We rent household robots to private homes and drive them remotely until they have learnt a home's tasks. Units come back every few weeks, worn and dirty, and go out again. We need a full-size, clothed humanoid robot.

1. Volume: 100 a year.
2. Stature 1,676 mm and 75 powered axes, to match our operators' motion recordings: neck 3, trunk 2, each arm 7, each hand 22, each leg 6.
3. Range: shoulder from 70° back to 160° forward, elbow 135°, knee 115°.
4. Each hand carries 8.2 kg, such as a full shopping bag, and can set it down at arm's length.
5. It walks at 1.2 m/s on indoor floors and passes a 700 mm doorway with its arms down.
6. Mass 29.9 kg, so that two people can carry it upstairs.
7. It runs for 4 hours at an average of 210 W, from a 46.8 V pack that suits our chargers.
8. Protection to IP44, for kitchens and wet hands.
9. Children and pets will touch it. The outside of the body must be soft, nothing under the clothing may pinch, and the limbs must give way when pushed.
10. A bystander can stop all drives at once. After a stop the robot must still know its posture.
11. The clothing comes off for washing between rentals.
12. A damaged hand is exchanged as a unit at our depot, without setting up its fingers again.
13. The maker is a small robotics workshop. It can make short-run moulds and forms but no production dies, and a small team assembles each robot by hand.

---

## What the load asks of each joint

The shoulder is 280 + 230 mm from the wrist, and a load sits 60 mm beyond it. At arm's length 8.2 kg therefore asks 8.2 × 9.81 × 0.57 = 46 N m of the shoulder, before the arm's own weight. The elbow sees 23 N m and the wrist 4.8. With the trunk bowed 60° and both arms level, the two loads ask 139 N m of the spine.

For the legs I count 34 kg of robot plus 16.4 kg of load, or about 490 N.

## Strong joints that still give way

| Choice | Taken | Rejected, and why |
|---|---|---|
| Body joints | Ring motor, rope and drum, 5:1 to 13:1 | Direct drive: the shoulder's motor peaks at 7.3 N m. Gearbox at 100:1: the rotor's magnets alone would feel like 0.50 kg m² at the shoulder, against 0.0046 at 9.6:1 |
| Ankle motors | In the shin, 180 and 265 mm above the joint | At the ankle: 0.4 kg of stator and magnets alone adds 0.4 × (0.36² − 0.18²) = 0.04 kg m² to the swinging shin |
| Finger motors | In the forearm | In the palm: six 13 mm motors fit abreast, so 22 need four layers, 52 mm thick |
| Frame | Milled plates | Die castings: they need production dies |

Each of the 25 body motors winds one rope on as another winds off an 8 mm spool. A rope drive has no backlash once it is tensioned, and its drum leaves a hollow joint for cables.

| Axis | Asked, N m | Lasting | Peak |
|---|---|---|---|
| Shoulder pitch / roll | 46 + arm | 12 / 11 | 67 / 63 |
| Elbow | 23 + forearm | 7 | 40 |
| Arm twist, elbow bent | 23 + forearm | 6 | 33 |
| Wrist bend, tilt | 4.8 + hand | 5.2 | 7.8 |
| Spine pitch | 139 + upper body | 36 | 200 |
| Hip roll, on one leg | 490 N × 90 mm = 44 | 17 | 80 |
| Knee, both legs loaded | 245 N × lever | 17 | 80 |
| Ankle pitch, on one leg | 490 N × lever | 12 | 58 |

The knee can thus hold a lever of 68 mm for good and 327 mm for seconds. The motors are sized for movement, not for holding a load out.

The shoulder's ratio is (88 + 1.3) / (8 + 1.3) = 9.6. At peak its cord carries 7.3 N m / 4.65 mm = 1.57 kN, against 3 kN. The legs' 91 mm motors and the spine's have two cords side by side, with factors of 2.0 and 1.7 if they share evenly.

## Ropes that cross other joints

- **Shoulder roll:** its motor stays in the chest. Two idlers bring the ropes to about 2 mm from the pitch axis, so that pitch hardly changes their length.
- **Hip yaw and arm twist:** two idlers turn the ropes from the motor's plane onto a drum at right angles.
- **Ankle roll:** the ropes pass the pitch joint in sheaths.

## One plate, one bearing

A large joint runs in one four-point bearing, 50 × 66 × 8 mm, which takes tilting loads alone. It sets the plate at 9 mm: 8 for the bearing and 1 for its shoulder. The motor hangs on one side of the plate, with spool, rope and drum on the other. At the waist both loads at arm's length tilt the bearing with 2 × 46 = 92 N m plus the arms; its moment rating has yet to be checked against that.

Between its joints the thigh is weakest at its motor's screws, where about 25 mm of width remains. If the hip's full 80 N m bent it there, the stress would be 80,000 / (25 × 9² / 6) = 240 MPa, about half of what 7075-T6 bears. That leaves out the notch effect of the holes and the fatigue of walking, which must be worked out before release, here and in the other links.

## Twenty-two motors behind a hollow wrist

Eight motors stand on a 34.6 mm circle and 14 on a 61.2 mm circle, within a 75 mm carrier. Their 44 cords run in 1.3 mm sheaths through the wrist's 16 mm bore. With four liners for the wrist's own cords they fill a third of it; in the 10.5 mm hole into the palm the sheaths alone fill two thirds. The sheaths keep wrist movement from pulling the fingers.

A finger's base joint gives 0.35 × 2.52 × 0.72 = 0.64 N m, or 6 N at the longest fingertip. That takes a 256:1 gearhead; at 15:1 the same motor would leave about half a newton. The price is that fingers, and wrists at 111:1, do not yield when pushed.

## Materials and what each process asks

| Pieces | Material | Process | Asks of the shape |
|---|---|---|---|
| Links, plates, finger bones | 7075-T6 | Milled | Round inside corners; few set-ups |
| Motor housings, most drums, the stop button's stand | 6061-T6 | Turned | Round sections, drilled holes |
| Spool shafts | 42CrMo4 | Turned, hardened, ground | Seats free for the wheel |
| Finger sheaves, small spools | Brass | Turned | Open grooves |
| Finger pads and covers, palm, cover of the thumb's root | Silicone | Pressed in two-part moulds | A seam and no trapped hollows |
| Backs of the hands | Rubber | Pressed in two-part moulds | A seam and no trapped hollows |
| Rope guards, spool hoods | PETG | Printed on the lid | A flat lid |
| Body pads | Foam | Cut from sheet | Flat slices |
| Suit | Knit | Drawn over forms, sewn | Panels that leave the form |
| Skull, visor | ABS, PC | Drawn over forms | Skull in two halves |

Motor windings and magnets, bearings, cords, servo motors, battery, computer and cameras are bought.

## Power, cables and stopping

The pack's 5 Ah cells hold 936 Wh, and 936 / 210 = 4.46 h. It sits in the chest, screwed to both side plates. Each ring motor carries its driver on its cap, so one cable per limb, with power and data, runs from driver to driver, through the hollow drums of the twisting joints.

The stop button opens the drives' supply. It stands on the back panel, on an 18 mm stand that brings its head out through the jacket. Logic power stays on, and every body joint has an absolute encoder ring. The servos of wrists and fingers have a logic input of their own, so that they keep count.

## Building and servicing

1. Build each motor on the bench.
2. Join pelvis, spine and chest, then add neck and head.
3. Fit the computer, then slide in the battery from behind.
4. Build legs and arms outward from the trunk, laying the ropes and fitting the pads as each joint closes.
5. Add the trunk's pads, then the suit, which has a front zip and a hole for the stop button.

One pin holds the hand together with its 22 motors. To exchange them, the pin is driven out, the board unplugged and the wrist's three cord pairs released; the finger cords stay set.

## Check against the brief

| Need | Verdict |
|---|---|
| 100 a year, short-run tooling | Tooling: met, with no production dies. Two robots a week by hand: not shown until the assembly hours are worked out |
| 1,676 mm, 75 axes | Met: the hood's crown is 1,676 mm above the floor, and 3 + 2 + 2 × (7 + 22 + 6) = 75 |
| Ranges | Axes allow 80° back, 180° forward, elbow 145°, knee 130°; the knit's stretch near the ends is to be tested. The elbow's driver stops there, as at 155° a wrist motor would graze the rope |
| 8.2 kg a hand | To be tested. At arm's length for seconds only. Missed with the trunk bowed 60° and both arms level: the two hips give 160 N m at peak, against 139 plus the upper body; it squats upright instead, where they see at most the shoulders' 2 × 67 = 134. A bag's handle must hang within 32 mm of the finger base pins to be held for good |
| 1.2 m/s | To be tested; the hip pitch drive is set for 600°/s |
| 700 mm doorway | Met: about 530 mm with the arms 5° out |
| 29.9 kg | Missed: estimated at 33.8 kg, before lids, seals and soft layers. Could you carry the 3.95 kg pack separately? That leaves 29.85 kg plus those parts, whose weight must be saved elsewhere; the power board, back panel, speaker and pads that the pack now holds must then stay on the chest |
| 4 h at 210 W, 46.8 V | Met at that draw: 46.8 × 20 / 210 = 4.46 h with a new pack run flat; the draw is to be tested. 4.5 Ah cells would give only 4.01 h, and less as they age. A pack that has lost a tenth of its charge must be renewed. Its 13 cells in series charge to 54.6 V: do your chargers give that, and fit the two-pin socket? |
| IP44 | Missed: only knit covers the joints; electronics and motors must be sealed, and their cooling worked out |
| Soft, no pinching | Soft: missed at the visor and the bare sides of the finger joints, which are hard; the joints need thin sleeves that still let them bend, the visor a clear soft layer, still to be tried in front of the cameras. The backs of the hands are rubber and those of the fingers silicone, as printed resin would be hard; the stop button's head stays hard. Pinching: to be tested. The ropes of hip roll, knee, ankle pitch and elbow are guarded; other drums lie under knit and pads, and need lids too, or closer pads where no lid fits, as at hip and shoulder pitch |
| Limbs give way | To be tested for the body joints; missed at wrists and fingers, whose gears don't yield by themselves; their drivers must be programmed to sense a push beyond the load held, from the motor current, and move with it, but how light a push they feel through the gears is to be tested |
| Stop, posture kept | Stop: met, as the button's head stands 8 mm out of a hole in the jacket's back; without its stand it would end 8 mm beneath the knit, which would hide it. Posture: met, as the logic supply also feeds the servos of wrists and fingers, which would otherwise lose count; at 0.4 W an axis it gives 75 × 0.4 / 12 = 2.5 A of its 3 A. There are no brakes, so the robot sinks and may fall on someone: on logic power, the drivers of legs, spine and arms short their motors' windings, which slows the sinking and still lets limbs be pushed aside. It can topple even so, and a loaded arm still drops fast: how hard they land is to be tested, also in mid-stride, and joints whose limbs land too hard need brakes that slip when pushed |
| Washable clothing | The suit comes off, and its washing is to be tested; missed for the shoes, whose knit uppers are bonded to the soles and need hook-and-loop instead. Its place at the sole has to be worked out, and so has the uppers' top rim, about 360 mm round, which must stretch to about 450 mm to pass the heel. The soles stay bonded to the feet |
| Hand exchange | To be tested. The finger cords stay set, but the wrist's cords must be tied and tensioned again. With the hand's board unplugged, the servos of fingers and wrist lose count; when switched on again, they must run their joints gently to the ends of their travel to find it, and how exactly they do so is to be tested |

Three more weak spots come from my own choices and stay open:

- The spools of body and fingers are only 6 to 8 cord diameters across, so cord life, creep and the strength left in such tight bends need a test, and cords must be renewed well within it: a break drops limb or load.
- At peak, the spool bearings of shoulders and spine pitch carry up to about 1.2 and 1.4 times their static rating, which ball bearings stand only rarely and without shocks. The shoulders need the legs' 12 mm wide bearing, and the spine a larger one.
- The wrist's cords have no tensioning screw, and need one like the fingers'.

The model that follows doesn't yet have the pack that comes out alone, the savings in weight, the seals and cooling, the stronger spool bearings, the wrist's tensioning screws, the further lids, the shoes' hook-and-loop or the soft layers of visor and finger joints; they all hold up its release.

design.py (build123d, millimetres) builds the pieces and their assembly, and ends with product, the parts list, where each made piece names the folder of its shop programs. Its other words: bodies: what moves as one, the first standing still; joins: how the copies of a body hold; joints: a tree, each at 0 in the pose drawn; couples: gears, screws, belts and cables; cables: drawn only; order: each copy with the way it comes from, and how far; show: about six seconds of the product at work; slings: cloth or cord fast to two bodies; yearly: how many are made in a year; spec: the ratings, loads, sizes and flows of such a product; drives: what moves each axis; tools: tool points with their payload; balances: it walks, flies, swims or balances. Part 1 of 5:

FILE: design.py
"""NEO: a tendon-driven household humanoid in a knitted suit, with 75 axes."""
import math
from contextlib import contextmanager
from functools import cache

from build123d import *


# ---------------------------------------------------------------- skeleton
LEFT, RIGHT = 1, -1
SIDES = (LEFT, RIGHT)
HIP_X, HIP_Z = 90, 850
THIGH, SHIN = 420, 360
SPINE_Z = 985
SHOULDER_X, SHOULDER_Z = 185, 1326
UPPER_ARM, FOREARM = 280, 230
FOREARM_OFFSET = 9  # the forearm's axis passes behind the elbow's
ANKLE_DROP = 10  # the ankle's roll axis passes under its pitch axis
NECK_Z = 1436

# The stance, in degrees from upright.
STRADDLE = 3.5
HEAD_TURN = 5
ARM_OUT = {LEFT: 25, RIGHT: 22}
ARM_TWIST = {LEFT: 46, RIGHT: 20}
ELBOW_BEND = {LEFT: 30, RIGHT: 45}
ANKLE_Z = HIP_Z - (THIGH + SHIN + ANKLE_DROP) * math.cos(math.radians(STRADDLE)) + ANKLE_DROP

NECK = Pos(0, 0, NECK_Z)
HEAD = Rot(Z=HEAD_TURN)


def hip(s):
    return Pos(s * HIP_X, 0, HIP_Z)


def leg(s):
    return hip(s) * Rot(Y=-s * STRADDLE)


def knee(s):
    return leg(s) * Pos(0, 0, -THIGH)


def ankle(s):
    return knee(s) * Pos(0, 0, -SHIN)


def foot(s):
    return ankle(s) * Pos(0, 0, -ANKLE_DROP) * Rot(Y=s * STRADDLE) * Pos(0, 0, ANKLE_DROP)


def shoulder(s):
    return Pos(s * SHOULDER_X, 0, SHOULDER_Z)


def arm(s):
    return shoulder(s) * Rot(Y=-s * ARM_OUT[s])


def elbow(s):
    return arm(s) * Rot(Z=-s * ARM_TWIST[s]) * Pos(0, 0, -UPPER_ARM)


def forearm(s):
    return elbow(s) * Rot(X=-ELBOW_BEND[s])


def point(place, x=0, y=0, z=0):
    return (place * Pos(x, y, z)).position


def way(place, x=0, y=0, z=1):
    return point(place, x, y, z) - point(place)


def frame(origin, x, z):
    return Plane(origin, x, z).location


# ---------------------------------------------------------------- the suit
KNIT = 1.5
RING_POINTS = 24
FAR = 2000

# Height, half width, front, back, fullness (2 is an ellipse). Depths
TRUNK_ROWS = [(872, 170, -89, 112, 2.2), (910, 166, -88, 107, 2.15), (950, 160, -88, 101, 2.15), (1000, 143, -90, 94, 2.3), (1050, 133, -93, 91, 2.5),
              (1100, 134, -98, 92, 2.7), (1150, 143, -104, 96, 2.8), (1200, 150, -108, 100, 2.85), (1240, 159, -108, 102, 2.75), (1270, 175, -105, 101, 2.5),
              (1300, 186, -100, 98, 2.5), (1325, 190, -95, 94, 2.65), (1350, 189, -88, 87, 2.45), (1374, 183, -81, 78, 2.2), (1389, 159, -77, 71, 2.1),
              (1400, 114, -74, 66, 2.1), (1411, 82, -70, 63, 2.1), (1424, 65, -67.5, 60, 2.1), (1438, 61.3, -68, 58, 2.1), (1452, 62.8, -79, 58.5, 2.1),
              (1470, 67, -93, 61, 2.1)]
# Height, inner side, deepest line, outer side, front, back, fullness. Above the crotch the sections run on past the centre seam.
LEG_ROWS = [(56, 102, 138, 174, -106, 46, 3), (64, 103, 138, 173, -92, 44, 3.1), (74, 102, 138, 173, -86, 43, 3.2), (86, 99, 138, 175.5, -84, 43, 3.3), (108, 92, 137, 177, -75, 43, 2.9), (135, 86, 135, 184, -68, 46, 2.6),
            (170, 85, 136, 188, -64, 51, 2.4), (210, 80, 133, 186, -59, 58, 2.3),
            (250, 70, 129, 187, -57, 67, 2.3), (290, 62, 125, 188, -57, 73, 2.3), (330, 59, 122, 185, -58, 73, 2.3), (370, 55, 118, 181, -61, 68, 2.3),
            (410, 46, 113, 179, -67, 62, 2.3), (450, 41, 111, 180, -71, 62, 2.3), (490, 37, 109, 180, -72, 66, 2.3), (530, 31, 105, 179, -74, 71, 2.25),
            (570, 25, 101, 178, -77, 75, 2.25), (610, 21, 99, 177, -81, 79, 2.25), (650, 18, 98, 178, -84, 82, 2.25), (690, 15, 97, 179, -87, 86, 2.25),
            (725, 11, 94, 178, -89, 91, 2.25), (755, -2, 85, 177, -90, 99, 2.25), (785, -34, 68, 176, -90, 108, 2.25), (820, -95, 36, 174, -90, 114, 2.25),
            (850, -150, 10, 172, -89, 114, 2.2), (872, -170, 0, 170, -89, 112, 2.2), (910, -166, 0, 166, -88, 107, 2.15), (930, -163, 0, 163, -88, 104, 2.15)]
GATHER, FOLD = (70, 86, 122, 160), (30, 4.5, 16)  # where the ankle's folds begin, are full, and end; their pitch, height and slant
# Distance above the elbow, half width, half depth. From the round section at WRIST_TURN down they turn with the hand.
SLEEVE_ROWS = [(-240, 37, 29), (-229, 37, 32), (-212, 37, 36.5), (-194, 38.5, 38.5), (-170, 42, 42), (-115, 44.5, 44.5), (-70, 46.5, 47.5), (-30, 46.5, 47), (0, 46.5, 46.5),
               (35, 46.5, 47), (80, 47.5, 49), (125, 47.5, 48.5), (170, 47, 48), (220, 49, 49)]
SLEEVE_RINGS, WRIST_TURN = (-240, -229, -217, -203, -187, -170, -148, -122, -96, -72, -52, -36, -22, -8, 8, 26, 48, 72, 96, 120, 142, 160, 174), -170
HEAD_ROWS = [(1432, 60, -60, 58, 2.1), (1452, 62, -73, 59, 2.1), (1470, 66, -87, 61, 2.1), (1500, 73, -97, 68, 2.1), (1550, 81, -103, 88, 2.1), (1590, 84, -103, 95, 2.1),
             (1620, 80, -100, 90, 2.1), (1645, 67, -90, 76, 2.1), (1662, 48, -72, 55, 2.1), (1672, 26, -43, 27, 2), (1676, 6, -16, 0, 2)]
# About the ankle, from the floor.
SHOE_ROWS = [(2, 51, -188, 66, 2.6), (14, 49.5, -187, 65, 2.6), (26, 45.5, -179, 62, 2.6), (37, 41.5, -160, 57, 2.7), (47, 38.5, -133, 51, 2.8), (56, 36, -106, 46, 3), (64, 35, -92, 44, 3.1), (74, 35, -86, 43, 3.2)]

CHEST_SEAM_Y = -74
ZIP_WIDTH, ZIP_LAP, ZIP_SLIDER_Z = 5, 1.5, 1423
ARMHOLE_X, ARMHOLE_Z = 163, 1325
HEM_Z, HOOD_Z = 912, 1440
COLLAR = Pos(0, -82, 1384) * Rot(X=-13) * Rot(Z=45)  # at the point of its V, with x and y toward the side seams
COLLAR_RISE, COLLAR_HEIGHT, COLLAR_BACK = 24, 42, (49, 87)
BELT_LOW = [(0, 885), (88, 900), (180, 906)]
BELT_HIGH = [(0, 914), (88, 934), (180, 954)]
BELT_THICK = 2
LEG_TOP, KNEE_SEAM, ANKLE_BAND = 908, HIP_Z - THIGH, 6
STRIPE_X, STRIPE_BACK, STRIPE_Z, STRIPE_THICK = 16, 14, (-788, 50), 1  # in the leg's frame
ELBOW_SEAM, SLEEVE_END = -24, -229  # along the forearm
SLEEVE_SEAM = {LEFT: 150, RIGHT: 105}  # where the tube closes, behind the arm
FOREARM_SEAMS = {LEFT: Rot(Z=54), RIGHT: Rot(Z=-40) * Pos(20, 0)}  # they lie where x is 0
CAP_START, CAP_TUCK, UNDERARM = -96, 134, (-29, -270, -66)  # from the shoulder; from the middle of the chest; the underarm panel's seam and ends
CUFF_MOUTH, CUFF_LENGTH, CUFF_THICK, CUFF_RIBS, CUFF_RIB = (37, 32), 8, 2, 72, 0.7
FACE_Y = -72
SKULL_WALL, VISOR_WALL, SEAM = 1.5, 2, 0.1
PIPING_D = 7
SOLE, SHOE_TOP, SHOE_MIDDLE = 7, 64, 0.55


def oval(z, x0, xm, x1, y0, ym, y1, n):
    """Points round a superellipse whose four quarters meet on x = xm and y = ym, evenly spaced."""
    points = []
    for k in range(RING_POINTS):
        turn = 2 * math.pi * (k + 0.5) / RING_POINTS + math.pi * 0.75
        c, s = math.cos(turn), math.sin(turn)
        r = (abs(c) ** n + abs(s) ** n) ** (-1 / n)
        points.append(Vector(xm + r * c * (x1 - xm if c > 0 else xm - x0), ym + r * s * (y1 - ym if s > 0 else ym - y0), z))
    return points


def hermite(a, b, p, q, t):
    return a * ((1 + 2 * t) * (1 - t) ** 2) + p * (t * (1 - t) ** 2) + b * (t * t * (3 - 2 * t)) + q * (t * t * (t - 1))


def eased(value, start, end):
    return hermite(0, 1, 0, 0, min(max((value - start) / (end - start), 0), 1))


def even(rows, count):
    """Rows at even steps, on curves that pass through the given ones and never overshoot them."""
    steps = [math.hypot(b[0] - a[0], max(abs(v - u) for u, v in zip(a[1:], b[1:])) * 0.7) for a, b in zip(rows, rows[1:])]
    rates = [[(v - u) / h for u, v in zip(a, b)] for a, b, h in zip(rows, rows[1:], steps)]
    slopes = [rates[0], *([2 * p * q / (p + q) if p * q > 0 else 0 for p, q in zip(a, b)] for a, b in zip(rates, rates[1:])), rates[-1]]
    out = []
    for i in range(count):
        s, k = i * sum(steps) / (count - 1), 0
        while k < len(steps) - 1 and s > steps[k]:
            s, k = s - steps[k], k + 1
        out.append([hermite(a, b, p * steps[k], q * steps[k], s / steps[k]) for a, b, p, q in zip(rows[k], rows[k + 1], slopes[k], slopes[k + 1])])
    return out


def rows_at(rows, heights):
    fine = even(rows, 2000)
    return [min(fine, key=lambda row: abs(row[0] - height)) for height in heights]


def inset(rings, depth):
    """The rings of a surface that lies depth further in; the first and last stay flat."""
    out = []
    for i, ring in enumerate(rings):
        below, above = rings[max(i - 1, 0)], rings[min(i + 1, len(rings) - 1)]
        moves = [(ring[(j + 1) % len(ring)] - ring[j - 1]).cross(above[j] - below[j]).normalized() * -depth for j in range(len(ring))]
        if i in (0, len(rings) - 1):
            up = (ring[8] - ring[0]).cross(ring[16] - ring[0]).normalized()
            lift = sum(m.dot(up) for m in moves) / len(moves)
            moves = [m + up * (lift - m.dot(up)) for m in moves]
        out.append([p + m for p, m in zip(ring, moves)])
    return out


def closed_spline(points):
    return Wire([Edge.make_spline(points, periodic=True, parameters=list(range(len(points) + 1)))])


def lofted(rings, depth=0):
    return Solid.make_loft([closed_spline(ring) for ring in inset(rings, depth)])


@cache
def trunk_form(depth):
    return lofted([oval(z, -a, 0, a, y0, 0, y1, n) for z, a, y0, y1, n in even(TRUNK_ROWS, 40)], depth)


def leg_ring(z, x0, xm, x1, y0, y1, n):
    """At the ankle the knit is gathered in folds that run down from the outer side."""
    (pitch, height, slant), middle = FOLD, Vector(xm, (y0 + y1) * SHOE_MIDDLE * (1 - eased(z, *GATHER[1::2])), z)
    share, ring = eased(z, *GATHER[:2]) - eased(z, *GATHER[2:]), []
    for p in oval(z, x0, xm, x1, y0, middle.Y, y1, n):
        out = (p - middle).normalized()
        ring.append(p + out * height * share * math.sin(math.pi * (z - slant * out.X) / pitch) ** 2)
    return ring


@cache
def leg_form(s, depth, toward=-1):
    """Its rings close on the inner side, away from the front (-1) or back (1) that is cut from it."""
    if s == RIGHT:
        return leg_form(LEFT, depth, toward).mirror(Plane.YZ)
    heights, first = [*range(LEG_ROWS[0][0], GATHER[-1], 6), 166, 177, 191, *range(210, LEG_ROWS[-1][0] + 1, 24)], RING_POINTS // 4 * (toward > 0)
    return lofted([ring[first:] + ring[:first] for ring in (leg_ring(*row) for row in rows_at(LEG_ROWS, heights))], depth)


@cache
def head_form(depth):
    return lofted([oval(z, -a, 0, a, y0, (y0 + y1) / 2, y1, n) for z, a, y0, y1, n in even(HEAD_ROWS, 22)], depth)


@cache
def shoe_form(depth):
    return lofted([oval(z - ANKLE_Z, -a, 0, a, y0, (y0 + y1) * SHOE_MIDDLE, y1, n) for z, a, y0, y1, n in even(SHOE_ROWS, 14)], depth)


def pierce(form, start, direction):
    """Where a ray from inside leaves a form."""
    hits = [p for p, _ in form.find_intersection_points(Axis(start, direction))]
    return min((p for p in hits if (p - start).dot(direction) > 0), key=lambda p: (p - start).length)


def sleeve_point(s, turn, along, a, b):
    """On the sleeve, at an angle about the arm. Toward the elbow the sections lean into its mitre."""
    about = math.radians(turn + s * ARM_TWIST[s])
    own = math.radians(turn + s * 90) if along < WRIST_TURN else about
    r = 1 / math.hypot(math.cos(own) / a, math.sin(own) / b)
    x, y = r * math.cos(about), r * math.sin(about)
    lean = y * math.tan(math.radians(ELBOW_BEND[s] / 2)) * (1 - eased(abs(along), 0, 110))
    return point(elbow(s), x, y, along - lean) if along > 0 else point(forearm(s), x, y + FOREARM_OFFSET * eased(-along, 0, 55), along + lean)


@cache
def sleeve_rings(s):
    """From the wrist up. The set-in cap fans about the armpit into the armhole, and its allowance runs on under the jacket."""
    centre, start, middle = Vector(s * ARMHOLE_X, 0, ARMHOLE_Z), math.radians(ARM_OUT[s]), point(arm(s), z=CAP_START)
    pit = middle.Z - (s * middle.X - ARMHOLE_X) * math.tan(start)
    rows, lines = rows_at(SLEEVE_ROWS, (*SLEEVE_RINGS, UPPER_ARM + CAP_START)), []
    for k in range(RING_POINTS):
        turn = 360 * (k + 0.5) / RING_POINTS + SLEEVE_SEAM[s]
        line = [sleeve_point(s, turn, *row) for row in rows]
        low, high = line[-1], pierce(trunk_form(KNIT), centre, Vector(0, math.sin(math.radians(turn)), s * math.cos(math.radians(turn)) * 1.15))
        for t in range(1, 9):
            angle = start + (math.pi / 2 - start) * t / 8
            reach = hermite((low.Z - pit) / math.sin(start), high.Z - pit, 0, 0, t / 8)
            line.append(Vector(s * (ARMHOLE_X + reach * math.cos(angle)), hermite(low.Y, high.Y, 0, (high.Y - low.Y) * 1.5, t / 8), pit + reach * math.sin(angle)))
        inward = Vector(-s, 0, max(ARMHOLE_Z - high.Z, 0) / 250)
        lines.append(line + [line[-1] + inward * run for run in range(10, 50, 10)])
    return [list(ring) for ring in zip(*lines)]


@cache
def sleeve_form(s, depth):
    return lofted(sleeve_rings(s), depth)


def sleeve(s):
    """The upper sleeve's frame is square to its seams, at the elbow and in the armhole."""
    along = way(forearm(s))
    return frame(point(elbow(s)), Vector(1, 0, 0) - along * along.X, along)


def seen_from(place, form):
    return form.moved(place.inverse())


@cache
def wall_between(outer, inner):
    """The hollow solid between two forms. An end stays open unless it closes to a crown."""
    skins = [form.faces().filter_by(GeomType.BSPLINE)[0] for form in (outer, inner)]
    for big, small in zip(outer.faces().filter_by(GeomType.PLANE), inner.faces().filter_by(GeomType.PLANE)):
        skins += [big, small] if big.area < 500 else [Face.make_surface_from_curves(big.edge(), small.edge())]
    return Solid(Shell(skins))


def panel(outer, inner, x=(-FAR, FAR), y=(-FAR, FAR), z=(-FAR, FAR), place=Location()):
    """The wall between two forms, trimmed at its seams, in the frame of place."""
    with BuildPart() as part:
        with Locations((sum(x) / 2, sum(y) / 2, sum(z) / 2)):
            Box(*(abs(b - a) for a, b in (x, y, z)))
        add(seen_from(place, wall_between(outer, inner)), mode=Mode.INTERSECT, clean=False)
    return part.part


def chest_panel(s):
    return panel(trunk_form(0), trunk_form(KNIT), (s * (ZIP_WIDTH / 2 - ZIP_LAP), s * FAR), (-FAR, CHEST_SEAM_Y), (HEM_Z, HOOD_Z))


def jacket_side(s):
    right = panel(trunk_form(0), trunk_form(KNIT), (0, -ARMHOLE_X), (CHEST_SEAM_Y, FAR), (HEM_Z, HOOD_Z))
    if s == RIGHT:
        return right
    hole = Plane.XZ.location * Pos(*STOP_BUTTON, -100) * Cylinder(STOP_HOLE / 2, 40)  # for the stop button's head
    with BuildPart() as part:
        add(right, clean=False)
        add(hole, mode=Mode.SUBTRACT, clean=False)
    return mirror(part.part, about=Plane.YZ)


def make_zip():
    """It runs from the waistband to the top of the collar, where its slider and tab stand."""
    across, face = (-ZIP_WIDTH / 2, ZIP_WIDTH / 2), trunk_form(-KNIT)
    tape = panel(face, trunk_form(0), across, (-FAR, 0), (BELT_HIGH[0][1] + 1, ZIP_SLIDER_Z + 7))
    top, low = (pierce(face, Vector(0, 0, ZIP_SLIDER_Z - drop), Vector(0, -1, 0)) for drop in (0, 20))
    slider = Plane(top, top - low, (top - low).cross(Vector(-1, 0, 0)))
    with BuildPart() as part:
        add(tape, clean=False)
        slab(slider, both_sides((-4, 0, 1.8), (3, 0, 2.3)), -0.5, 2.5)
        slab(slider, oblong(-19, 0, -2.8, 2.8, 2), 1.8, 3.2)
    return part.part


def collar_place(s):
    return COLLAR * Rot(Z=45 * s - 45) * Rot(Y=-s * COLLAR_RISE)


def collar(s):
    """Its two fronts rise from the zip in a V. It is sewn over the neckline of the jacket and the hem of the hood."""
    return panel(trunk_form(-KNIT), trunk_form(0), y=(-FAR, 0), z=(0, COLLAR_HEIGHT), place=collar_place(s))


def make_collar_back():
    band = panel(trunk_form(-KNIT), trunk_form(0), (0, FAR), (0, FAR), COLLAR_BACK, COLLAR)
    with BuildPart() as part:
        add(band.solids().sort_by(Axis.X)[-1], clean=False)
    return part.part


def belt_zone(low, high):
    with BuildPart() as part:
        with BuildSketch(Plane.XZ):
            Polygon(*[(-x, z) for x, z in low[:0:-1]], *low, *high[::-1], *[(-x, z) for x, z in high[1:]], align=None)
        extrude(amount=140, both=True)
    return part.part


def make_waistband():
    zone = belt_zone(BELT_LOW, BELT_HIGH)
    with BuildPart() as part:
        add(zone)
        add(wall_between(trunk_form(-BELT_THICK), trunk_form(0)), mode=Mode.INTERSECT, clean=False)
    return part.part


def trouser_panel(s, toward, z=(SHOE_TOP, LEG_TOP)):
    """The front (-1) of a trouser leg is one length from the waist to the shoe. Left and right meet in the centre seam.
    The back (1) has a seam in the hollow of the knee"""
    return panel(leg_form(s, 0, toward), leg_form(s, KNIT, toward), (0, s * FAR), (0, toward * FAR), z)


def leg_stripe(s):
    """The side panel is sewn over the outer seam."""
    return panel(leg_form(s, -STRIPE_THICK), leg_form(s, 0), (s * STRIPE_X, s * FAR), (-FAR, STRIPE_BACK), STRIPE_Z, leg(s))


def make_ankle_band():
    """The elastic that gathers the hem onto the shoe."""
    return panel(shoe_form(-0.8 - KNIT), shoe_form(-0.8), z=(SHOE_TOP - ANKLE_Z, SHOE_TOP + ANKLE_BAND - ANKLE_Z))


def upper_sleeve(s):
    """One knitted tube from the armhole to the elbow."""
    return panel(sleeve_form(s, 0), sleeve_form(s, KNIT), (point(sleeve(s).inverse(), s * CAP_TUCK, 0, ARMHOLE_Z).X, s * FAR), z=(ELBOW_SEAM, FAR), place=sleeve(s))


def underarm_panel(s):
    seam, *ends = UNDERARM
    return panel(sleeve_form(s, -STRIPE_THICK), sleeve_form(s, 0), (s * seam, s * 2 * seam), z=ends, place=arm(s))


def sleeve_panel(s, toward):
    """The outer (1) or inner (-1) panel of the forearm's sleeve."""
    return panel(sleeve_form(s, 0), sleeve_form(s, KNIT), (0, s * toward * FAR), z=(SLEEVE_END, ELBOW_SEAM), place=forearm(s) * FOREARM_SEAMS[s])


def make_cuff():
    """It draws the sleeve in onto the heel of the hand."""
    top = FOREARM + SLEEVE_END
    with BuildPart() as part:
        for z, half_axes in ((top, CUFF_MOUTH), (top - CUFF_LENGTH, [half + CUFF_THICK for half in HEEL])):
            valley, crest = (Edge.make_ellipse(*(half + rise for half in half_axes)) for rise in (0, CUFF_RIB))
            with BuildSketch(Plane.XY.offset(z)):
                with BuildLine():
                    for k in range(CUFF_RIBS):
                        ThreePointArc(valley @ (k / CUFF_RIBS), crest @ ((k + 0.5) / CUFF_RIBS), valley @ ((k + 1) % CUFF_RIBS / CUFF_RIBS))
                make_face()
        loft(ruled=True)
        with BuildSketch():
            Ellipse(*HEEL)
        extrude(amount=CUFF_LENGTH, both=True, mode=Mode.SUBTRACT)
    return part.part


def hood_half(s):
    return panel(head_form(0), head_form(KNIT), (0, s * FAR), (FACE_Y, FAR), (HOOD_Z, FAR))


def make_visor():
    return panel(head_form(KNIT + SKULL_WALL), head_form(KNIT + SKULL_WALL + VISOR_WALL), y=(-FAR, FACE_Y - SEAM))


def face_outline(depth, y, count=RING_POINTS):
    centre = Vector(0, y, 1565)
    return [pierce(head_form(depth), centre, Vector(0.6 * math.sin(2 * math.pi * k / count), 0, -math.cos(2 * math.pi * k / count))) for k in range(count)]


def make_hood_piping():
    rim = closed_spline(face_outline(KNIT + SKULL_WALL - PIPING_D / 2, FACE_Y - PIPING_D / 2))
    with BuildPart() as part:
        with BuildSketch(Plane(rim @ 0, z_dir=rim % 0)):
            Circle(PIPING_D / 2)
        sweep(path=rim)
    return part.part


def make_shoe_upper():
    return panel(shoe_form(0), shoe_form(KNIT), z=(SOLE - ANKLE_Z, SHOE_TOP - ANKLE_Z))


# ---------------------------------------------------------------- features
CUT = Mode.SUBTRACT
PITCH = {2: 0.4, 3: 0.5, 4: 0.7, 5: 0.8}
CLEAR = {2: 2.2, 3: 3.4, 4: 4.5, 5: 5.5}
HEAD_D = {2: 3.8, 3: 5.5, 4: 7, 5: 8.5}
KEY = {2: 1.5, 3: 2.5, 4: 3, 5: 4}
LEAD_IN = 0.3
SLIP = 0.04  # play of pilots and bonded seats
KNURL = 0.08  # what a hardened knurl bites into its hub
TIGHT = 0.02  # interference of dowel pins and small spools in reamed holes
SNUG = 0.01  # interference of ball bearings


def polar(radius, angle, about=(0, 0)):
    return about[0] + radius * math.cos(math.radians(angle)), about[1] + radius * math.sin(math.radians(angle))


def circle_of(count, diameter, first=0, about=(0, 0)):
    return [polar(diameter / 2, first + 360 * k / count, about) for k in range(count)]


def wrapped(*wheels):
    """An outline laid anticlockwise round circles (x, y, radius) like a belt; a negative radius is a hollow, 0 a corner."""
    runs = []
    for (x0, y0, r0), (x1, y1, r1) in zip(wheels, wheels[1:] + wheels[:1]):
        out = math.degrees(math.atan2(y1 - y0, x1 - x0) - math.acos((r0 - r1) / math.hypot(x1 - x0, y1 - y0)))
        runs.append((polar(r0, out, (x0, y0)), polar(r1, out, (x1, y1)), out))
    with BuildSketch(mode=Mode.PRIVATE) as sketch:
        with BuildLine():
            for (x, y, r), (_, arrive, before), (leave, end, after) in zip(wheels, runs[-1:] + runs, runs):
                if math.dist(arrive, leave) > 1e-6:
                    turn = (after - before) % 360 if r > 0 else -((before - after) % 360)
                    ThreePointArc(arrive, polar(r, before + turn / 2, (x, y)), leave)
                if math.dist(leave, end) > 1e-5:
                    Line(leave, end)
        make_face()
    return sketch.sketch


def both_sides(*wheels):
    """An outline that is symmetric about x, from its lower half."""
    return wrapped(*wheels, *[(x, -y, r) for x, y, r in wheels[::-1] if y])


def oblong(x0, x1, y0, y1, r=0):
    return wrapped((x0 + r, y0 + r, r), (x1 - r, y0 + r, r), (x1 - r, y1 - r, r), (x0 + r, y1 - r, r))


def slab(plane, sketch, z0, z1, mode=Mode.ADD):
    extrude(plane.offset(z0) * sketch, amount=z1 - z0, dir=plane.z_dir, mode=mode)


def boss(plane, d, z0, z1, spots=((0, 0),), mode=Mode.ADD):
    with Locations(*[plane.location * Pos(x, y, (z0 + z1) / 2) for x, y in spots]):
        Cylinder(d / 2, abs(z1 - z0), mode=mode)


def bore(plane, d, z0, z1, spots=((0, 0),)):
    boss(plane, d, z0, z1, spots, CUT)


def lead_in(plane, d, z, toward=1, spots=((0, 0),)):
    """The chamfer at the mouth of a bore that opens toward +z or -z."""
    with Locations(*[plane.location * Pos(x, y, z - toward * LEAD_IN / 2) for x, y in spots]):
        Cone(*(d / 2, d / 2 + LEAD_IN)[::toward], LEAD_IN, mode=CUT)


def spigot(plane, d, z0, z1):
    add(plane.location * turned((0, z0), (d, z0), (d, z1, LEAD_IN), (0, z1)))


def blind_thread(plane, size, depth, spots):
    """Tapped holes that go down from the plane, with the drill's run-out."""
    bore(plane, size, -depth, 0, spots)
    bore(plane, size - PITCH[size], -depth - 3 * PITCH[size], 0, spots)


def turned(*corners):
    """A piece turned about z from the corners of its section: (diameter, z), or (diameter, z, chamfer)."""
    points = [Vector(c[0] / 2, c[1]) for c in corners]
    outline = []
    for k, (corner, p) in enumerate(zip(corners, points)):
        outline += [p + (q - p).normalized() * corner[2] for q in (points[k - 1], points[(k + 1) % len(points)])] if len(corner) > 2 else [p]
    with BuildPart(mode=Mode.PRIVATE) as part:
        with BuildSketch(Plane.XZ):
            Polygon(*outline, align=None)
        revolve(axis=Axis.Z)
    return part.part


def ring(inside, outside, z0, z1):
    return turned((inside, z0), (outside, z0), (outside, z1), (inside, z1))


def dowel(d, length):
    return turned((0, 0), (d, 0, 0.2), (d, length, 0.2), (0, length))


def cap_screw(size, length):
    """ISO 4762."""
    blank = turned((0, -length), (size, -length, 0.12 * size), (size, 0), (HEAD_D[size], 0), (HEAD_D[size], size, 0.1 * size), (0, size))
    with BuildPart() as part:
        add(blank)
        with BuildSketch(Plane.XY.offset(size)):
            RegularPolygon(KEY[size] / 2, 6, major_radius=False)
        extrude(amount=-0.55 * size, mode=CUT)
    return part.part


BEARINGS = {"Joint bearing": (50, 66, 8), "Small joint bearing": (30, 42, 7), "Spool bearing": (10, 26, 8), "Wide spool bearing": (10, 26, 12),
            "Rotor bearing": (8, 16, 5), "Wrist bearing": (20, 32, 7), "Gimbal bearing": (4, 13, 5)}


def inner_ring(name):
    inside, outside, width = BEARINGS[name]
    race = inside + 0.32 * (outside - inside)
    return turned((inside, 0, LEAD_IN), (race, 0), (race, width), (inside, width, LEAD_IN))


def outer_ring(name):
    inside, outside, width = BEARINGS[name]
    race = inside + 0.32 * (outside - inside) + 0.06
    return turned((race, 0), (outside, 0, LEAD_IN), (outside, width, LEAD_IN), (race, width))


# ---------------------------------------------------------------- ring motors
# A frame plate lies from z = 0 to PLATE. The motor hangs below it; spool, rope and drum lie above.
PLATE, WEB, RIM, POCKET_R = 9, 4, 5, 5.5
MOTORS = {"Large": dict(stator=91, bore=74, magnets=67, stack=18), "Medium": dict(stator=71, bore=57, magnets=51, stack=18), "Small": dict(stator=50, bore=35, magnets=26, stack=14)}
# The legs' spools take the shock of every step.
MOTORS["Large"] |= {"shaft": "Large spool shaft", "bearing": "Wide spool bearing"}
# Longer stacks of the medium size: for the shoulders, which hold the payload at arm's length, and for the spine, which holds that of both arms.
MOTORS["Shoulder"] = {**MOTORS["Medium"], "stack": 22, "longer": 4, "cap": "Medium", "shaft": "Shoulder spool shaft"}
MOTORS["Spine"] = {**MOTORS["Medium"], "stack": 54, "longer": 42, "cap": "Medium", "shaft": "Long spool shaft", "bearing": "Wide spool bearing"}
AIR_GAP, END_TURNS, HOUSING_WALL = 0.5, 2.5, 1.5
STACK_END, MOTOR_BACK, CAP_THICK = -24, -29.5, 2
MOTOR_PILOT, MOTOR_PCD, MOTOR_NEST, MOTOR_FLOOR = 30, 38, 46, 5
MOTOR_SCREWS = circle_of(3, MOTOR_PCD)
ROTOR_HUB, ROTOR_WEB = (11, 8), 2.5  # the hub's bore and length
SPOOL_D, SPOOL_Z, SPOOL_LIP = 8, (11.5, 22.5), 0.8
TENDON, TENDON_HOLE = 1.3, 2.2
CORDS = {"Large": (1, 2), "Spine": (TENDON, 2)}  # diameter and number: thin cords side by side bend round a spool with less wear than one thick one
SPOOL_HOLES = (9.8, 20.3)  # between them lie the turns for a joint's whole range, and one more
DRIVER_D, BOARD_THICK, THERMAL_PAD, SPACER = 52, 1.6, 0.5, (2.7, 5)
DRIVER_SCREWS = circle_of(2, 29)
SENSE_MAGNET = (6, 2)
PHASE_LEADS = [polar(21, 90 + a) for a in (33, 0, -33)]


def housing_d(size):
    return MOTORS[size]["stator"] + 2 * HOUSING_WALL


def stack_of(size):
    """Where the stack begins and ends, and where the housing ends."""
    more = MOTORS[size].get("longer", 0)
    return STACK_END - more, STACK_END - more + MOTORS[size]["stack"], MOTOR_BACK - more


def front_bearing(size):
    """Its name, and the height of its lower face."""
    name = MOTORS[size].get("bearing", "Spool bearing")
    return name, PLATE - 1 - BEARINGS[name][2]


def tendon_of(size):
    return CORDS.get(size, (TENDON, 1))


def motor_housing(size):
    stator, (_, top, back), seat = MOTORS[size]["stator"], stack_of(size), BEARINGS["Spool bearing"]
    floor = [(MOTOR_NEST, -MOTOR_FLOOR), (MOTOR_NEST, -2), (stator - 2, -2)] if top + END_TURNS > -MOTOR_FLOOR else [(stator - 2, -MOTOR_FLOOR)]
    blank = turned((22, PLATE), (22, seat[2]), (seat[1] - SNUG, seat[2]), (seat[1] - SNUG, -MOTOR_FLOOR, 0.5), *floor, (stator - 2, top), (stator, top),
                   (stator, back + CAP_THICK), (stator + 1, back + CAP_THICK), (stator + 1, back, LEAD_IN),
                   (housing_d(size), back), (housing_d(size), 0, 0.5), (MOTOR_PILOT - SLIP, 0), (MOTOR_PILOT - SLIP, PLATE, 0.5))
    with BuildPart() as part:
        add(blank)
        bore(Plane.XY, 3, -MOTOR_FLOOR, 0, MOTOR_SCREWS)
    return part.part


def motor_cap(size):
    inside, (_, seat, width) = MOTOR_BACK + CAP_THICK, BEARINGS["Rotor bearing"]
    rim = MOTORS[size]["stator"] + 1 - SLIP
    blank = turned((13, MOTOR_BACK), (rim, MOTOR_BACK), (rim, inside, LEAD_IN), (35, inside), (35, inside + 2), (20, inside + 2), (20, inside + width),
                   (seat - SNUG, inside + width, LEAD_IN), (seat - SNUG, inside), (13, inside))
    with BuildPart() as part:
        add(blank)
        bore(Plane.XY, 2, MOTOR_BACK, inside + 2, DRIVER_SCREWS)
        bore(Plane.XY, CLEAR[4], MOTOR_BACK, inside, PHASE_LEADS)
    return part.part


def web_of(size):
    """The lower face of a rotor cup's web. Under a wide bearing the hub may stand down from it."""
    return max(front_bearing(size)[1] - ROTOR_HUB[1], stack_of(size)[1] + 0.5 - ROTOR_WEB)


def rotor_cup(size):
    seat, (low, top, _), (shaft, length), (_, nose) = MOTORS[size]["magnets"] - SLIP, stack_of(size), ROTOR_HUB, front_bearing(size)
    tail, web = nose - length, web_of(size)
    hub = [(20, tail), (20, web)] if web > tail else []
    return turned((shaft, nose, LEAD_IN), (shaft, tail), *hub, (seat + SLIP - 3, web), (seat + SLIP - 3, low), (seat, low, LEAD_IN), (seat, top),
                  (seat + 1.5, top), (seat + 1.5, web + ROTOR_WEB), (20, web + ROTOR_WEB), (20, nose - 1), (14, nose - 1), (14, nose))


def stator(size):
    m = MOTORS[size]
    (low, top, _), out, wound = stack_of(size), m["stator"] - SLIP, (m["bore"] + 2, m["stator"] - 4)
    return turned((m["bore"], low), (wound[0], low), (wound[0], low - END_TURNS, 1), (wound[1], low - END_TURNS, 1), (wound[1], low), (out, low),
                  (out, top, LEAD_IN), (wound[1], top), (wound[1], top + END_TURNS, 1), (wound[0], top + END_TURNS, 1), (wound[0], top), (m["bore"], top))


def magnet_ring(size):
    m = MOTORS[size]
    (low, top, _), out = stack_of(size), m["bore"] - 2 * AIR_GAP
    return turned((m["magnets"], low), (out, low), (out, top), (m["magnets"], top, LEAD_IN))


def knurl_of(size):
    nose = front_bearing(size)[1]
    return nose - ROTOR_HUB[1], nose - 1


def spool_shaft(size):
    """Hardened, with ground bearing seats. Its knurl drives the rotor cup. The spool lies between a shoulder and a flange that just passes the bearing; a tendon is anchored in each cross hole."""
    front, (rear, _, width), end = BEARINGS["Spool bearing"][0], BEARINGS["Rotor bearing"], stack_of(size)[2] + CAP_THICK
    free, stiff, hub, (low, high) = front - 0.2, 15, ROTOR_HUB[0] + KNURL, knurl_of(size)
    body = [(free, end + width + 1), (stiff, end + width + 1, 0.5), (stiff, low, 0.5)] if size == "Spine" else [(free, low - 1)]
    blank = turned((0, end), (rear, end, LEAD_IN), (rear, end + width), (free, end + width), *body, (hub, low), (hub, high - 0.5), (front, high),
                   (front, PLATE - 0.5), (SPOOL_D, SPOOL_Z[0]), (SPOOL_D, SPOOL_Z[1] - SPOOL_LIP), (free, SPOOL_Z[1] - SPOOL_LIP), (free, SPOOL_Z[1], 0.2), (0, SPOOL_Z[1]))
    with BuildPart() as part:
        add(blank)
        bore(Plane.XZ, TENDON_HOLE, -front, front, [(0, z) for z in SPOOL_HOLES])
    return part.part


def driver_disc(thickness):
    with BuildPart() as part:
        boss(Plane.XY, DRIVER_D, 0, thickness)
        bore(Plane.XY, CLEAR[2] if thickness == BOARD_THICK else SPACER[1] + 0.4, 0, thickness, DRIVER_SCREWS)
        if thickness == THERMAL_PAD:
            bore(Plane.XY, 13, 0, thickness)
            bore(Plane.XY, 3, 0, thickness, [(x, -y) for x, y in PHASE_LEADS])
    return part.part


# ---------------------------------------------------------------- drums, ropes and joint seats
GAP = 1
DRUM_TOP, DRUM_FLOOR, TWIST_TOP = 20.5, 12.5, 17
DRUMS = {"Spine": 116, "Large": 88, "Medium": 64, "Twist": 56, "Small": 48}
BIG_HUB = dict(bearing="Joint bearing", pcd=38, screw=5, pilot=26, way=22, plate=PLATE, eye=37)
SMALL_HUB = dict(bearing="Small joint bearing", pcd=22, screw=4, pilot=14, way=10, plate=7, eye=25)
FLANGE, FLANGE_R, SMALL_FLANGE = 26, 12, 17
SCALE_WIDTH, SCALE_THICK = 2, 1.3
READ_HEAD = (6, 10, 2.2)
POST_SHANK, POST_HEAD, POST_EYE, POST_AT, POST_SEAT = (5.5, 16.5), (8, 5.3), 2.3, 45, -5.5
ADJUSTER = (4, 16)
IDLER_D, IDLER_PITCH_R, IDLER_WIDTH, IDLER_Z = 18, 8.3, 4, 14.3
IDLER_SCREW, IDLER_HUB = 5, 9
GUARD_SKIN, GUARD_ROOM, GUARD_SKIRT, GUARD_TOP = 1.2, 3.2, 12, 24.5
GUARD_POSTS, GUARD_FOOT, SPOOL_HOOD = (14.5, 26), 2.4, (23, 29)
ELBOW_NOTCH = (40, 59, 13.5, 40, 4)  # a wrist motor passes here when the elbow is fully bent
TWIST_MOTOR = 55  # above the twist joint's plane
TWIST_IDLERS = ((22, 19.5), (23.5, -19.5))


def hub_of(size):
    return SMALL_HUB if size == "Small" else BIG_HUB


def hub_face(hub):
    return PLATE - BEARINGS[hub["bearing"]][2] - 0.1


def drum_floor(size):
    return DRUM_FLOOR - (size == "Twist")


def rim_holes(size):
    """The angles at which the tendons pass the rim: in line with the adjuster, and the fixed end's beside it."""
    aside = 0 if size == "Small" else round(math.degrees(math.acos(BIG_HUB["pcd"] / (DRUMS[size] - 5))))
    return POST_AT + aside, POST_AT + aside + 20


def drum(size):
    hub, d, floor = hub_of(size), DRUMS[size], drum_floor(size)
    seat, top = BEARINGS[hub["bearing"]][0], TWIST_TOP if size == "Twist" else DRUM_TOP
    blank = turned((hub["pilot"], hub_face(hub), 0.5), (seat, hub_face(hub), 0.5), (seat, PLATE), (seat + 3.5, PLATE), (seat + 3.5, PLATE + GAP), (d, PLATE + GAP),
                   (d, top - 1), (d + 2, top - 1), (d + 2, top), (d - 5, top, 0.5), (d - 5, floor), (hub["pilot"], floor, 0.5))
    with BuildPart() as part:
        add(blank)
        bore(Plane.XY, hub["screw"] if hub is BIG_HUB else CLEAR[hub["screw"]], 0, floor, circle_of(4, hub["pcd"]))
        bore(Plane.XY, POST_SHANK[0], 0, floor, [polar(hub["pcd"] / 2, POST_AT)])
        for angle in rim_holes(size):
            bore(Plane((0, 0, 0), (0, 0, 1), polar(1, angle)), TENDON_HOLE, d / 2 - 4, d / 2 + 0.5, [(floor + POST_EYE, 0)])
    return part.part


def make_anchor_post():
    """Its head carries the tendon adjuster. Its shank goes on through the drum into the link, as the dowel that takes the joint's torque."""
    (shank, length), (head, height) = POST_SHANK, POST_HEAD
    blank = turned((0, -length), (shank - SLIP, -length, 0.5), (shank - SLIP, 0), (head, 0), (head, height, LEAD_IN), (0, height))
    with BuildPart() as part:
        add(blank)
        bore(Plane.XZ, ADJUSTER[0], -head, head, [(0, POST_EYE)])
    return part.part


def tendon_adjuster(size, length, hole, flats):
    """The tendon's stopper bears on its tail; screwing it back tensions both tendons of a joint."""
    blank = ring(hole, size, -length / 2, length / 2)
    with BuildPart() as part:
        add(blank)
        for s in SIDES:
            slab(Plane.XY, oblong(*sorted((s * 0.4 * size, s * size)), -size, size), length / 2 - flats, length / 2, CUT)
    return part.part


def make_tendon_adjuster():
    return tendon_adjuster(*ADJUSTER, TENDON_HOLE, 3)


def make_finger_tendon_adjuster():
    return tendon_adjuster(*FINGER_ADJUSTER, 0.9, 2)


def encoder_ring(size):
    return ring(DRUMS[size] + SLIP, DRUMS[size] + 2 * SCALE_WIDTH, PLATE + GAP, PLATE + GAP + SCALE_THICK)


def make_encoder_head():
    with BuildPart() as part:
        slab(Plane.XY, oblong(0, READ_HEAD[0], -READ_HEAD[1] / 2, READ_HEAD[1] / 2, 1), 0, READ_HEAD[2])
    return part.part


def tendon_loop(size, span, motor):
    """Two tendons, each from a hole in the spool to a hole in the drum; one winds on as the other winds off."""
    d, cords = tendon_of(motor)
    with BuildPart() as part:
        slab(Plane.XY, wrapped((0, 0, DRUMS[size] / 2 + d), (span, 0, SPOOL_D / 2 + d)), IDLER_Z, IDLER_Z + cords * d)
        boss(Plane.XY, SPOOL_D + 2 * d, SPOOL_Z[0], SPOOL_HOLES[1], [(span, 0)])
        slab(Plane.XY, wrapped((0, 0, DRUMS[size] / 2), (span, 0, SPOOL_D / 2)), IDLER_Z, IDLER_Z + cords * d, CUT)
        bore(Plane.XY, SPOOL_D, *SPOOL_Z, [(span, 0)])
    return part.part


def guard_screws(size):
    return [(DRUMS[size] / 2 + beyond, 0) for beyond in GUARD_POSTS]


def tendon_guard(size, span):
    """A lid with a skirt over drum, tendons and spool, which keeps the knit and a hand out of them."""
    with BuildPart() as part:
        for depth, mode in ((0, Mode.ADD), (GUARD_SKIN, CUT)):
            top = GUARD_TOP - depth
            with BuildPart(mode=mode) as form:
                slab(Plane.XY, wrapped((0, 0, DRUMS[size] / 2 + GUARD_ROOM - depth), (span, 0, SPOOL_D + 1 - depth)), GUARD_SKIRT, top)
                chamfer(form.edges().group_by(Axis.Z)[-1], 2.8 - 0.6 * depth)
        boss(Plane.XY, 9, PLATE, GUARD_TOP, guard_screws(size))
        bore(Plane.XY, HEAD_D[3] + 0.7, PLATE + GUARD_FOOT, GUARD_TOP, guard_screws(size))
        bore(Plane.XY, CLEAR[3], PLATE, GUARD_TOP, guard_screws(size))
    return part.part


def make_spool_hood():
    """It stands on a motor's nose, where a spool lies close under the knit; the tendons leave by its open side."""
    inside, outside = SPOOL_HOOD
    blank = turned((inside, PLATE), (outside, PLATE), (outside, GUARD_TOP, 2), (0, GUARD_TOP), (0, GUARD_TOP - GUARD_SKIN), (inside, GUARD_TOP - GUARD_SKIN))
    with BuildPart() as part:
        add(blank)
        slab(Plane.XY, oblong(3, outside, -outside, outside), PLATE, GUARD_TOP - GUARD_SKIN, CUT)
    return part.part


def make_idler():
    low, high, floor = IDLER_Z - IDLER_WIDTH / 2, IDLER_Z + IDLER_WIDTH / 2, 2 * IDLER_PITCH_R - TENDON
    hole = IDLER_SCREW + 0.1
    return turned((hole, PLATE), (IDLER_HUB, PLATE), (IDLER_HUB, low), (IDLER_D, low), (IDLER_D, low + 0.5), (floor, IDLER_Z - 0.7), (floor, IDLER_Z + 0.7), (IDLER_D, high - 0.5), (IDLER_D, high),
                  (IDLER_HUB, high), (IDLER_HUB, high + 0.5), (hole, high + 0.5))


def bearing_seat(plane, hub=BIG_HUB, toward=1):
    _, outside, width = BEARINGS[hub["bearing"]]
    bore(plane, outside + SLIP, PLATE - width, PLATE)  # bonded: a press fit would pinch the thin ring
    bore(plane, outside - 4, 0, PLATE + GAP)
    lead_in(plane, outside + SLIP, PLATE if toward > 0 else PLATE - width, toward)


def drum_seat(plane, hub=BIG_HUB, first=0, posts=4):
    """The shoulder, pilot, screw holes and cable way by which a link takes a drum. The anchor post fits at each quarter turn."""
    face, back = hub_face(hub), -GAP - hub["plate"]
    boss(plane, BEARINGS[hub["bearing"]][0] + 1.5, -GAP, face)
    spigot(plane, hub["pilot"] - SLIP, face, face + 2)
    bore(plane, hub["way"], back, face + 2)
    bore(plane, CLEAR[hub["screw"]] if hub is BIG_HUB else hub["screw"], back, face, circle_of(4, hub["pcd"], first))
    bore(plane, POST_SHANK[0], POST_SEAT, face, circle_of(posts, hub["pcd"], first - POST_AT))


def drum_flange(plane):
    slab(plane, oblong(-FLANGE, FLANGE, -FLANGE, FLANGE, FLANGE_R), -GAP - PLATE, -GAP)


def motor_seat(plane, x, y=0, nest=True):
    """The screw heads lie in one round nest, or each in its counterbore."""
    spots = [(x + u, y + v) for u, v in MOTOR_SCREWS]
    bore(plane, MOTOR_NEST if nest else 6, WEB, PLATE, [(x, y)] if nest else spots)
    bore(plane, MOTOR_PILOT, 0, PLATE, [(x, y)])
    lead_in(plane, MOTOR_PILOT, 0, -1, [(x, y)])
    bore(plane, CLEAR[3], 0, WEB, spots)


def pocket(plane, x0, half0, x1, half1, floor=2.5):
    """A tapered pocket along x between a plate's rims."""
    slab(plane, both_sides((x0 + POCKET_R, POCKET_R - half0, POCKET_R), (x1 - POCKET_R, POCKET_R - half1, POCKET_R)), floor, PLATE, CUT)


def sheath_seats(plane, d, through, spots):
    """Stepped holes that go down from the plane: the sheath stops on the step, and the tendon goes on."""
    bore(plane, d + SHEATH_PLAY, -SHEATH_SEAT, 0, spots)
    bore(plane, TENDON_HOLE, -through, 0, spots)


def seat_points(plane, d, spots):
    """What the drill's point leaves at the bottom of a sheath's seat."""
    seat = (d + SHEATH_PLAY) / 2
    with Locations(*[plane.location * Pos(*spot, -SHEATH_SEAT) for spot in spots]):
        Cone(0, seat, 0.6 * seat, align=(Align.CENTER, Align.CENTER, Align.MAX), mode=CUT)


def sunk_holes(plane, size, spots):
    bore(plane, CLEAR[size], 0, PLATE, spots)
    bore(plane, 2 * size, 0, SUNK, spots)


# ---------------------------------------------------------------- frames
EYE = BIG_HUB["eye"]
SUNK = 5.2
OFFSET = 4.5  # a limb's plate stands between the screws of its flange
SIDE = Plane((OFFSET, 0, 0), (0, 0, 1), (1, 0, 0))
BACK = Plane((0, OFFSET + PLATE + GAP, 0), (0, 0, -1), (0, 1, 0))

PELVIS_X, HIP_PITCH_SPAN = 37.5, 120
BRIDGE_Z, BRIDGE_HALF = (47, 73), 18
BRIDGE_SCREWS = [(z, y) for z in (53, 67) for y in (-13, 13)]
HIP_PITCH = Plane((PELVIS_X - HIP_X, 0, 0), (0, 0, 1), (-1, 0, 0))
HIP_ROLL_MOTOR, HIP_YAW_DROP, HIP_POST = (95, 27), 231, 45
KNEE_SPAN = 126
ANKLE_PITCH = Plane((OFFSET - GAP - PLATE, 0, 0), (0, 0, 1), (1, 0, 0))
ANKLE_SPAN, ANKLE_ROLL_MOTOR, SHEATH_STOP_AT, SHEATH = 180, 265, 228, 4
SHEATH_STOP, SHEATH_STOP_SUNK, SHEATH_SEAT, SHEATH_PLAY = (10, 26, 11), 2, 2.5, 0.3
ANKLE_ROLL = Plane((0, -50, -ANKLE_DROP), (0, 0, -1), (0, -1, 0))
FOOT_PLATE, FOOT_LUG, TOE_POCKET = 6, (DRUMS["Small"] / 2 + TENDON / 2, 21, 26), (80, 148)

SPINE = Plane((PLATE / 2, 0, SPINE_Z), (0, 0, 1), (-1, 0, 0))
SPINE_SPAN, WAIST_SPAN, WAIST_HALF = 80, 70, 42
WAIST = Plane((0, 0, 1128), (-1, 0, 0), (0, 0, 1))
CHEST_X, CHEST_HALF, SHOULDER_SPAN = 97, 37, 112
CHEST_DROP = SHOULDER_Z - WAIST.origin.Z
BASE_SCREWS_Y = (-28, 28)
CROSS_TAB, CROSS_SCREWS = (48, 74), (54, 68)  # below the shoulders
BATTERY, BATTERY_Z, BATTERY_SCREWS = (140, 148, 90), 1159, [(160, y) for y in (-28, 28)]
SHOULDER_PITCH = Plane((CHEST_X - SHOULDER_X, 0, 0), (0, 0, -1), (-1, 0, 0))
SHOULDER_ROLL = Plane((0, OFFSET + PLATE, 0), (-1, 0, 0), (0, -1, 0))
SHOULDER_IDLERS = [(60, -10.3), (60, 10.3)]
CROSS = Plane((0, OFFSET + PLATE, SHOULDER_Z), (0, 0, -1), (0, -1, 0))
ROLL_MOTOR_X, ARM_TWIST_DROP, ELBOW_SPAN = 38, 138, 89
GUARDS = {"Hip": ("Large", math.hypot(*HIP_ROLL_MOTOR)), "Knee": ("Large", KNEE_SPAN), "Ankle": ("Medium", ANKLE_SPAN), "Elbow": ("Medium", ELBOW_SPAN)}
COMPUTER_SCREWS = [(x, y) for x in (42, 64) for y in (-44, 44)]

NECK_PITCH = Plane((28, 0, NECK_Z), (0, 1, 0), (1, 0, 0))
NECK_PITCH_MOTOR, MAST_SCREWS = (-25, -58), (-65, -51)
NECK_ROLL = Plane((0, 27, NECK_Z), (0, 0, 1), (0, 1, 0))
NECK_YAW = Plane((0, 0, 1555), (0, -1, 0), (0, 0, 1))
NECK_ROLL_SPAN, NECK_YAW_SPAN = 82, 56
FACE_THICK, FACE_SCREW_X, SKULL_SCREW = 3, 44, (42, -55)


def twist_plane(z):
    return Plane((0, 0, z), (0, -1, 0), (0, 0, 1))


def make_pelvis_side():
    with BuildPart() as part:
        slab(Plane.XY, wrapped((0, 0, EYE), (HIP_PITCH_SPAN, 0, MOTOR_NEST / 2 + 4)), 0, PLATE)
        bearing_seat(Plane.XY)
        motor_seat(Plane.XY, HIP_PITCH_SPAN)
        sunk_holes(Plane.XY, 5, BRIDGE_SCREWS)
    return part.part


def make_pelvis_bridge():
    low, high = (HIP_Z + z - SPINE_Z for z in BRIDGE_Z)
    reach = PELVIS_X - PLATE
    with BuildPart() as part:
        slab(SPINE, both_sides((low, -BRIDGE_HALF, 0), (high + 1, -BRIDGE_HALF - 12, -12), (0, 0, FLANGE + 1)), -GAP - PLATE, -GAP)
        slab(SPINE, oblong(low, high, -BRIDGE_HALF, BRIDGE_HALF), PLATE / 2 - reach, PLATE / 2 + reach)
        drum_seat(SPINE, first=45)
        for s in SIDES:
            blind_thread(Plane((s * reach, 0, HIP_Z), (0, 0, 1), (s, 0, 0)), 5, 14, BRIDGE_SCREWS)
    return part.part


def hinge_link(plane, length, span, top, first=0, window=0, belly=(), guard=None, nest=True):
    """A plate with a hinge's bearing and motor, under the flange of the twist joint above it."""
    with BuildPart() as part:
        slab(plane, both_sides((0, 0, EYE), *belly, (length - GAP - PLATE, -FLANGE, 0)), 0, PLATE)
        drum_flange(top)
        drum_seat(top, first=first)
        bearing_seat(plane)
        motor_seat(plane, span, nest=nest)
        if guard:
            bore(plane, 3, 0, PLATE, guard_screws(guard))
        if window:
            slab(plane, oblong(span + 26, length - GAP - PLATE, -window / 2, window / 2, POCKET_R), 0, PLATE, CUT)
            bore(top, BIG_HUB["way"], -GAP - PLATE - POCKET_R, 0)
    return part.part


def make_waist_link():
    return hinge_link(SPINE, WAIST.origin.Z - SPINE_Z, SPINE_SPAN, WAIST, 45, window=BIG_HUB["way"] + 1, belly=[(SPINE_SPAN + 20, 30 - WAIST_HALF, 30)])


def make_thigh_link():
    return hinge_link(SIDE, THIGH - HIP_YAW_DROP, KNEE_SPAN, twist_plane(THIGH - HIP_YAW_DROP), guard="Large", nest=False)


def make_upper_arm_link():
    return hinge_link(SIDE, UPPER_ARM - ARM_TWIST_DROP, ELBOW_SPAN, twist_plane(UPPER_ARM - ARM_TWIST_DROP), guard="Medium")

def make_hip_yoke():
    root = HIP_X - PELVIS_X - GAP - PLATE
    with BuildPart() as part:
        drum_flange(HIP_PITCH)
        slab(SHOULDER_ROLL, both_sides((0, 0, FLANGE), (root, -FLANGE, 0)), 0, PLATE)
        bore(BACK, DRUMS["Large"] + 2 * SCALE_WIDTH + 2 * GAP, PLATE, DRUM_TOP)
        drum_seat(HIP_PITCH)
        drum_seat(BACK, first=45, posts=2)
        slab(BACK, oblong(-4.5, 4.5, -FLANGE - 4, FLANGE + 4), 0, PLATE, CUT)  # the way in for the flange's rear screw and its driver
    return part.part


def twist_foot(drop, post):
    """The foot that holds a twist bearing, with a round window for the drum, the idlers' threads and the motor's seat."""
    foot, back = twist_plane(-drop), BACK.origin.Y + PLATE
    notch = math.sqrt((EYE + 6.1) ** 2 - (back + 6) ** 2)
    heel = [(-back - 6, -notch, -6), (-back, -post, 0)]
    slab(foot, wrapped((0, 0, EYE), *heel, (-back + PLATE, -post, 0), (0.01, 0, EYE), (-back + PLATE, post, 0), *[(x, -y, r) for x, y, r in heel[::-1]]), GAP, GAP + PLATE)
    bore(foot, DRUMS["Twist"] + 2 * (SCALE_WIDTH + GAP), 0, TWIST_TOP + GAP)
    bearing_seat(foot, toward=-1)
    bore(BACK, IDLER_SCREW, 0, PLATE, [(drop - z, y) for z, y in TWIST_IDLERS])
    motor_seat(BACK, drop - TWIST_MOTOR)


def hip_roll_line(s):
    along, out = HIP_ROLL_MOTOR
    return math.degrees(math.atan2(-s * out, along))


def hip_link(s):
    """It bows outward, so that the leg can swing in under the pelvis."""
    end, (along, out) = HIP_YAW_DROP - GAP, HIP_ROLL_MOTOR
    wheels = [(0, 0, EYE), (along, -out, 33), (end - 30, -HIP_POST - 20, -20), (end, -HIP_POST, 0), (end, HIP_POST, 0), (end - 30, HIP_POST - 20, 20), (76, 25, -12), (48, 25, -12)]
    with BuildPart() as part:
        slab(BACK, wrapped(*[(x, s * y, r) for x, y, r in wheels[::s]]), 0, PLATE)
        twist_foot(HIP_YAW_DROP, HIP_POST)
        bearing_seat(BACK)
        motor_seat(BACK, along, -s * out)
        bore(BACK, 3, 0, PLATE, [polar(reach, hip_roll_line(s)) for reach, _ in guard_screws("Large")])
        slab(BACK, oblong(122, 150, *sorted((-s * 38, s * 12)), POCKET_R), WEB, PLATE, CUT)
    return part.part


def make_shin_link():
    plane = Plane(Pos(0, 0, -SHIN) * ANKLE_PITCH.location)
    with BuildPart() as part:
        slab(plane, both_sides((0, 0, EYE), (38, -68, -40), (SHIN, 0, 28)), 0, PLATE)
        bearing_seat(plane)
        drum_seat(SIDE)
        for at in (ANKLE_SPAN, ANKLE_ROLL_MOTOR):
            motor_seat(plane, at, nest=False)
        slab(plane, Pos(SHEATH_STOP_AT, 0) * sheath_stop_outline(0.1), PLATE - SHEATH_STOP_SUNK, PLATE, CUT)
        bore(plane, 4, 0, PLATE, [(SHEATH_STOP_AT, 0)])
        bore(plane, 3, 0, PLATE, guard_screws("Medium"))
    return part.part


def sheath_stop_outline(play=0):
    x, y = (size / 2 + play for size in SHEATH_STOP[:2])
    return oblong(-x, x, -y, y, 3.2 + play)


def make_sheath_stop():
    """It is let into the shin, so that its screw takes no side load."""
    length, _, height = SHEATH_STOP
    face, spots = Plane((-length / 2, 0, 0), (0, -1, 0), (-1, 0, 0)), [(y, IDLER_Z - PLATE + SHEATH_STOP_SUNK) for y in (-7, 7)]
    with BuildPart() as part:
        slab(Plane.XY, sheath_stop_outline(), 0, height)
        bore(Plane.XY, CLEAR[4], 0, height)
        sheath_seats(face, SHEATH, length, spots)
        seat_points(face, SHEATH, spots)
    return part.part


def ankle_cross(s):
    front = -ANKLE_ROLL.origin.Y - GAP
    side = GAP + PLATE - ANKLE_PITCH.origin.X
    top, low, root = SMALL_FLANGE - ANKLE_DROP, -SMALL_FLANGE - ANKLE_DROP, front - SMALL_HUB["plate"]
    with BuildPart() as part:
        slab(ANKLE_PITCH, wrapped((0, 0, FLANGE), (top + 8, root, -8), (top, front, 0), (low, front, 0), (low, root, 0)), -GAP - PLATE, -GAP)
        slab(ANKLE_ROLL, wrapped((0, 0, SMALL_FLANGE), (-SMALL_FLANGE, -side, 0), (SMALL_FLANGE, -side, 0)), -GAP - SMALL_HUB["plate"], -GAP)
        drum_seat(ANKLE_PITCH)
        drum_seat(ANKLE_ROLL, SMALL_HUB)
        blind_thread(ANKLE_ROLL, 4, 9, [(0, -SMALL_HUB["pcd"] / 2)])
        if s == LEFT:
            mirror(about=Plane.YZ, mode=Mode.REPLACE)
    return part.part


def make_foot():
    sole = Plane((0, 0, SOLE - ANKLE_Z), (0, -1, 0), (0, 0, 1))
    eye, (lug, low, high), down = SMALL_HUB["eye"], FOOT_LUG, ANKLE_Z - ANKLE_DROP - SOLE - FOOT_PLATE
    half = lug + 4
    with BuildPart() as part:
        slab(sole, both_sides((-18, 0, half), (130, 0, half)), 0, FOOT_PLATE)
        slab(ANKLE_ROLL, both_sides((-high + 2, 2 - half, 2), (down, -half, 0)), 0, PLATE)
        for s in SIDES:
            slab(ANKLE_ROLL, oblong(-high, -low, *sorted((s * (lug - 4), s * half)), 2), PLATE, IDLER_Z + 4)
        slab(ANKLE_ROLL, oblong(down - 8, down, -half, half), PLATE, IDLER_Z + 4)
        sheath_seats(Plane.XY.offset(high - ANKLE_DROP), SHEATH, high - low, [(s * lug, ANKLE_ROLL.origin.Y - IDLER_Z) for s in SIDES])
        bearing_seat(ANKLE_ROLL, SMALL_HUB)
        slab(sole, oblong(*TOE_POCKET, RIM - eye, eye - RIM, 16), 2, FOOT_PLATE, CUT)
    return part.part
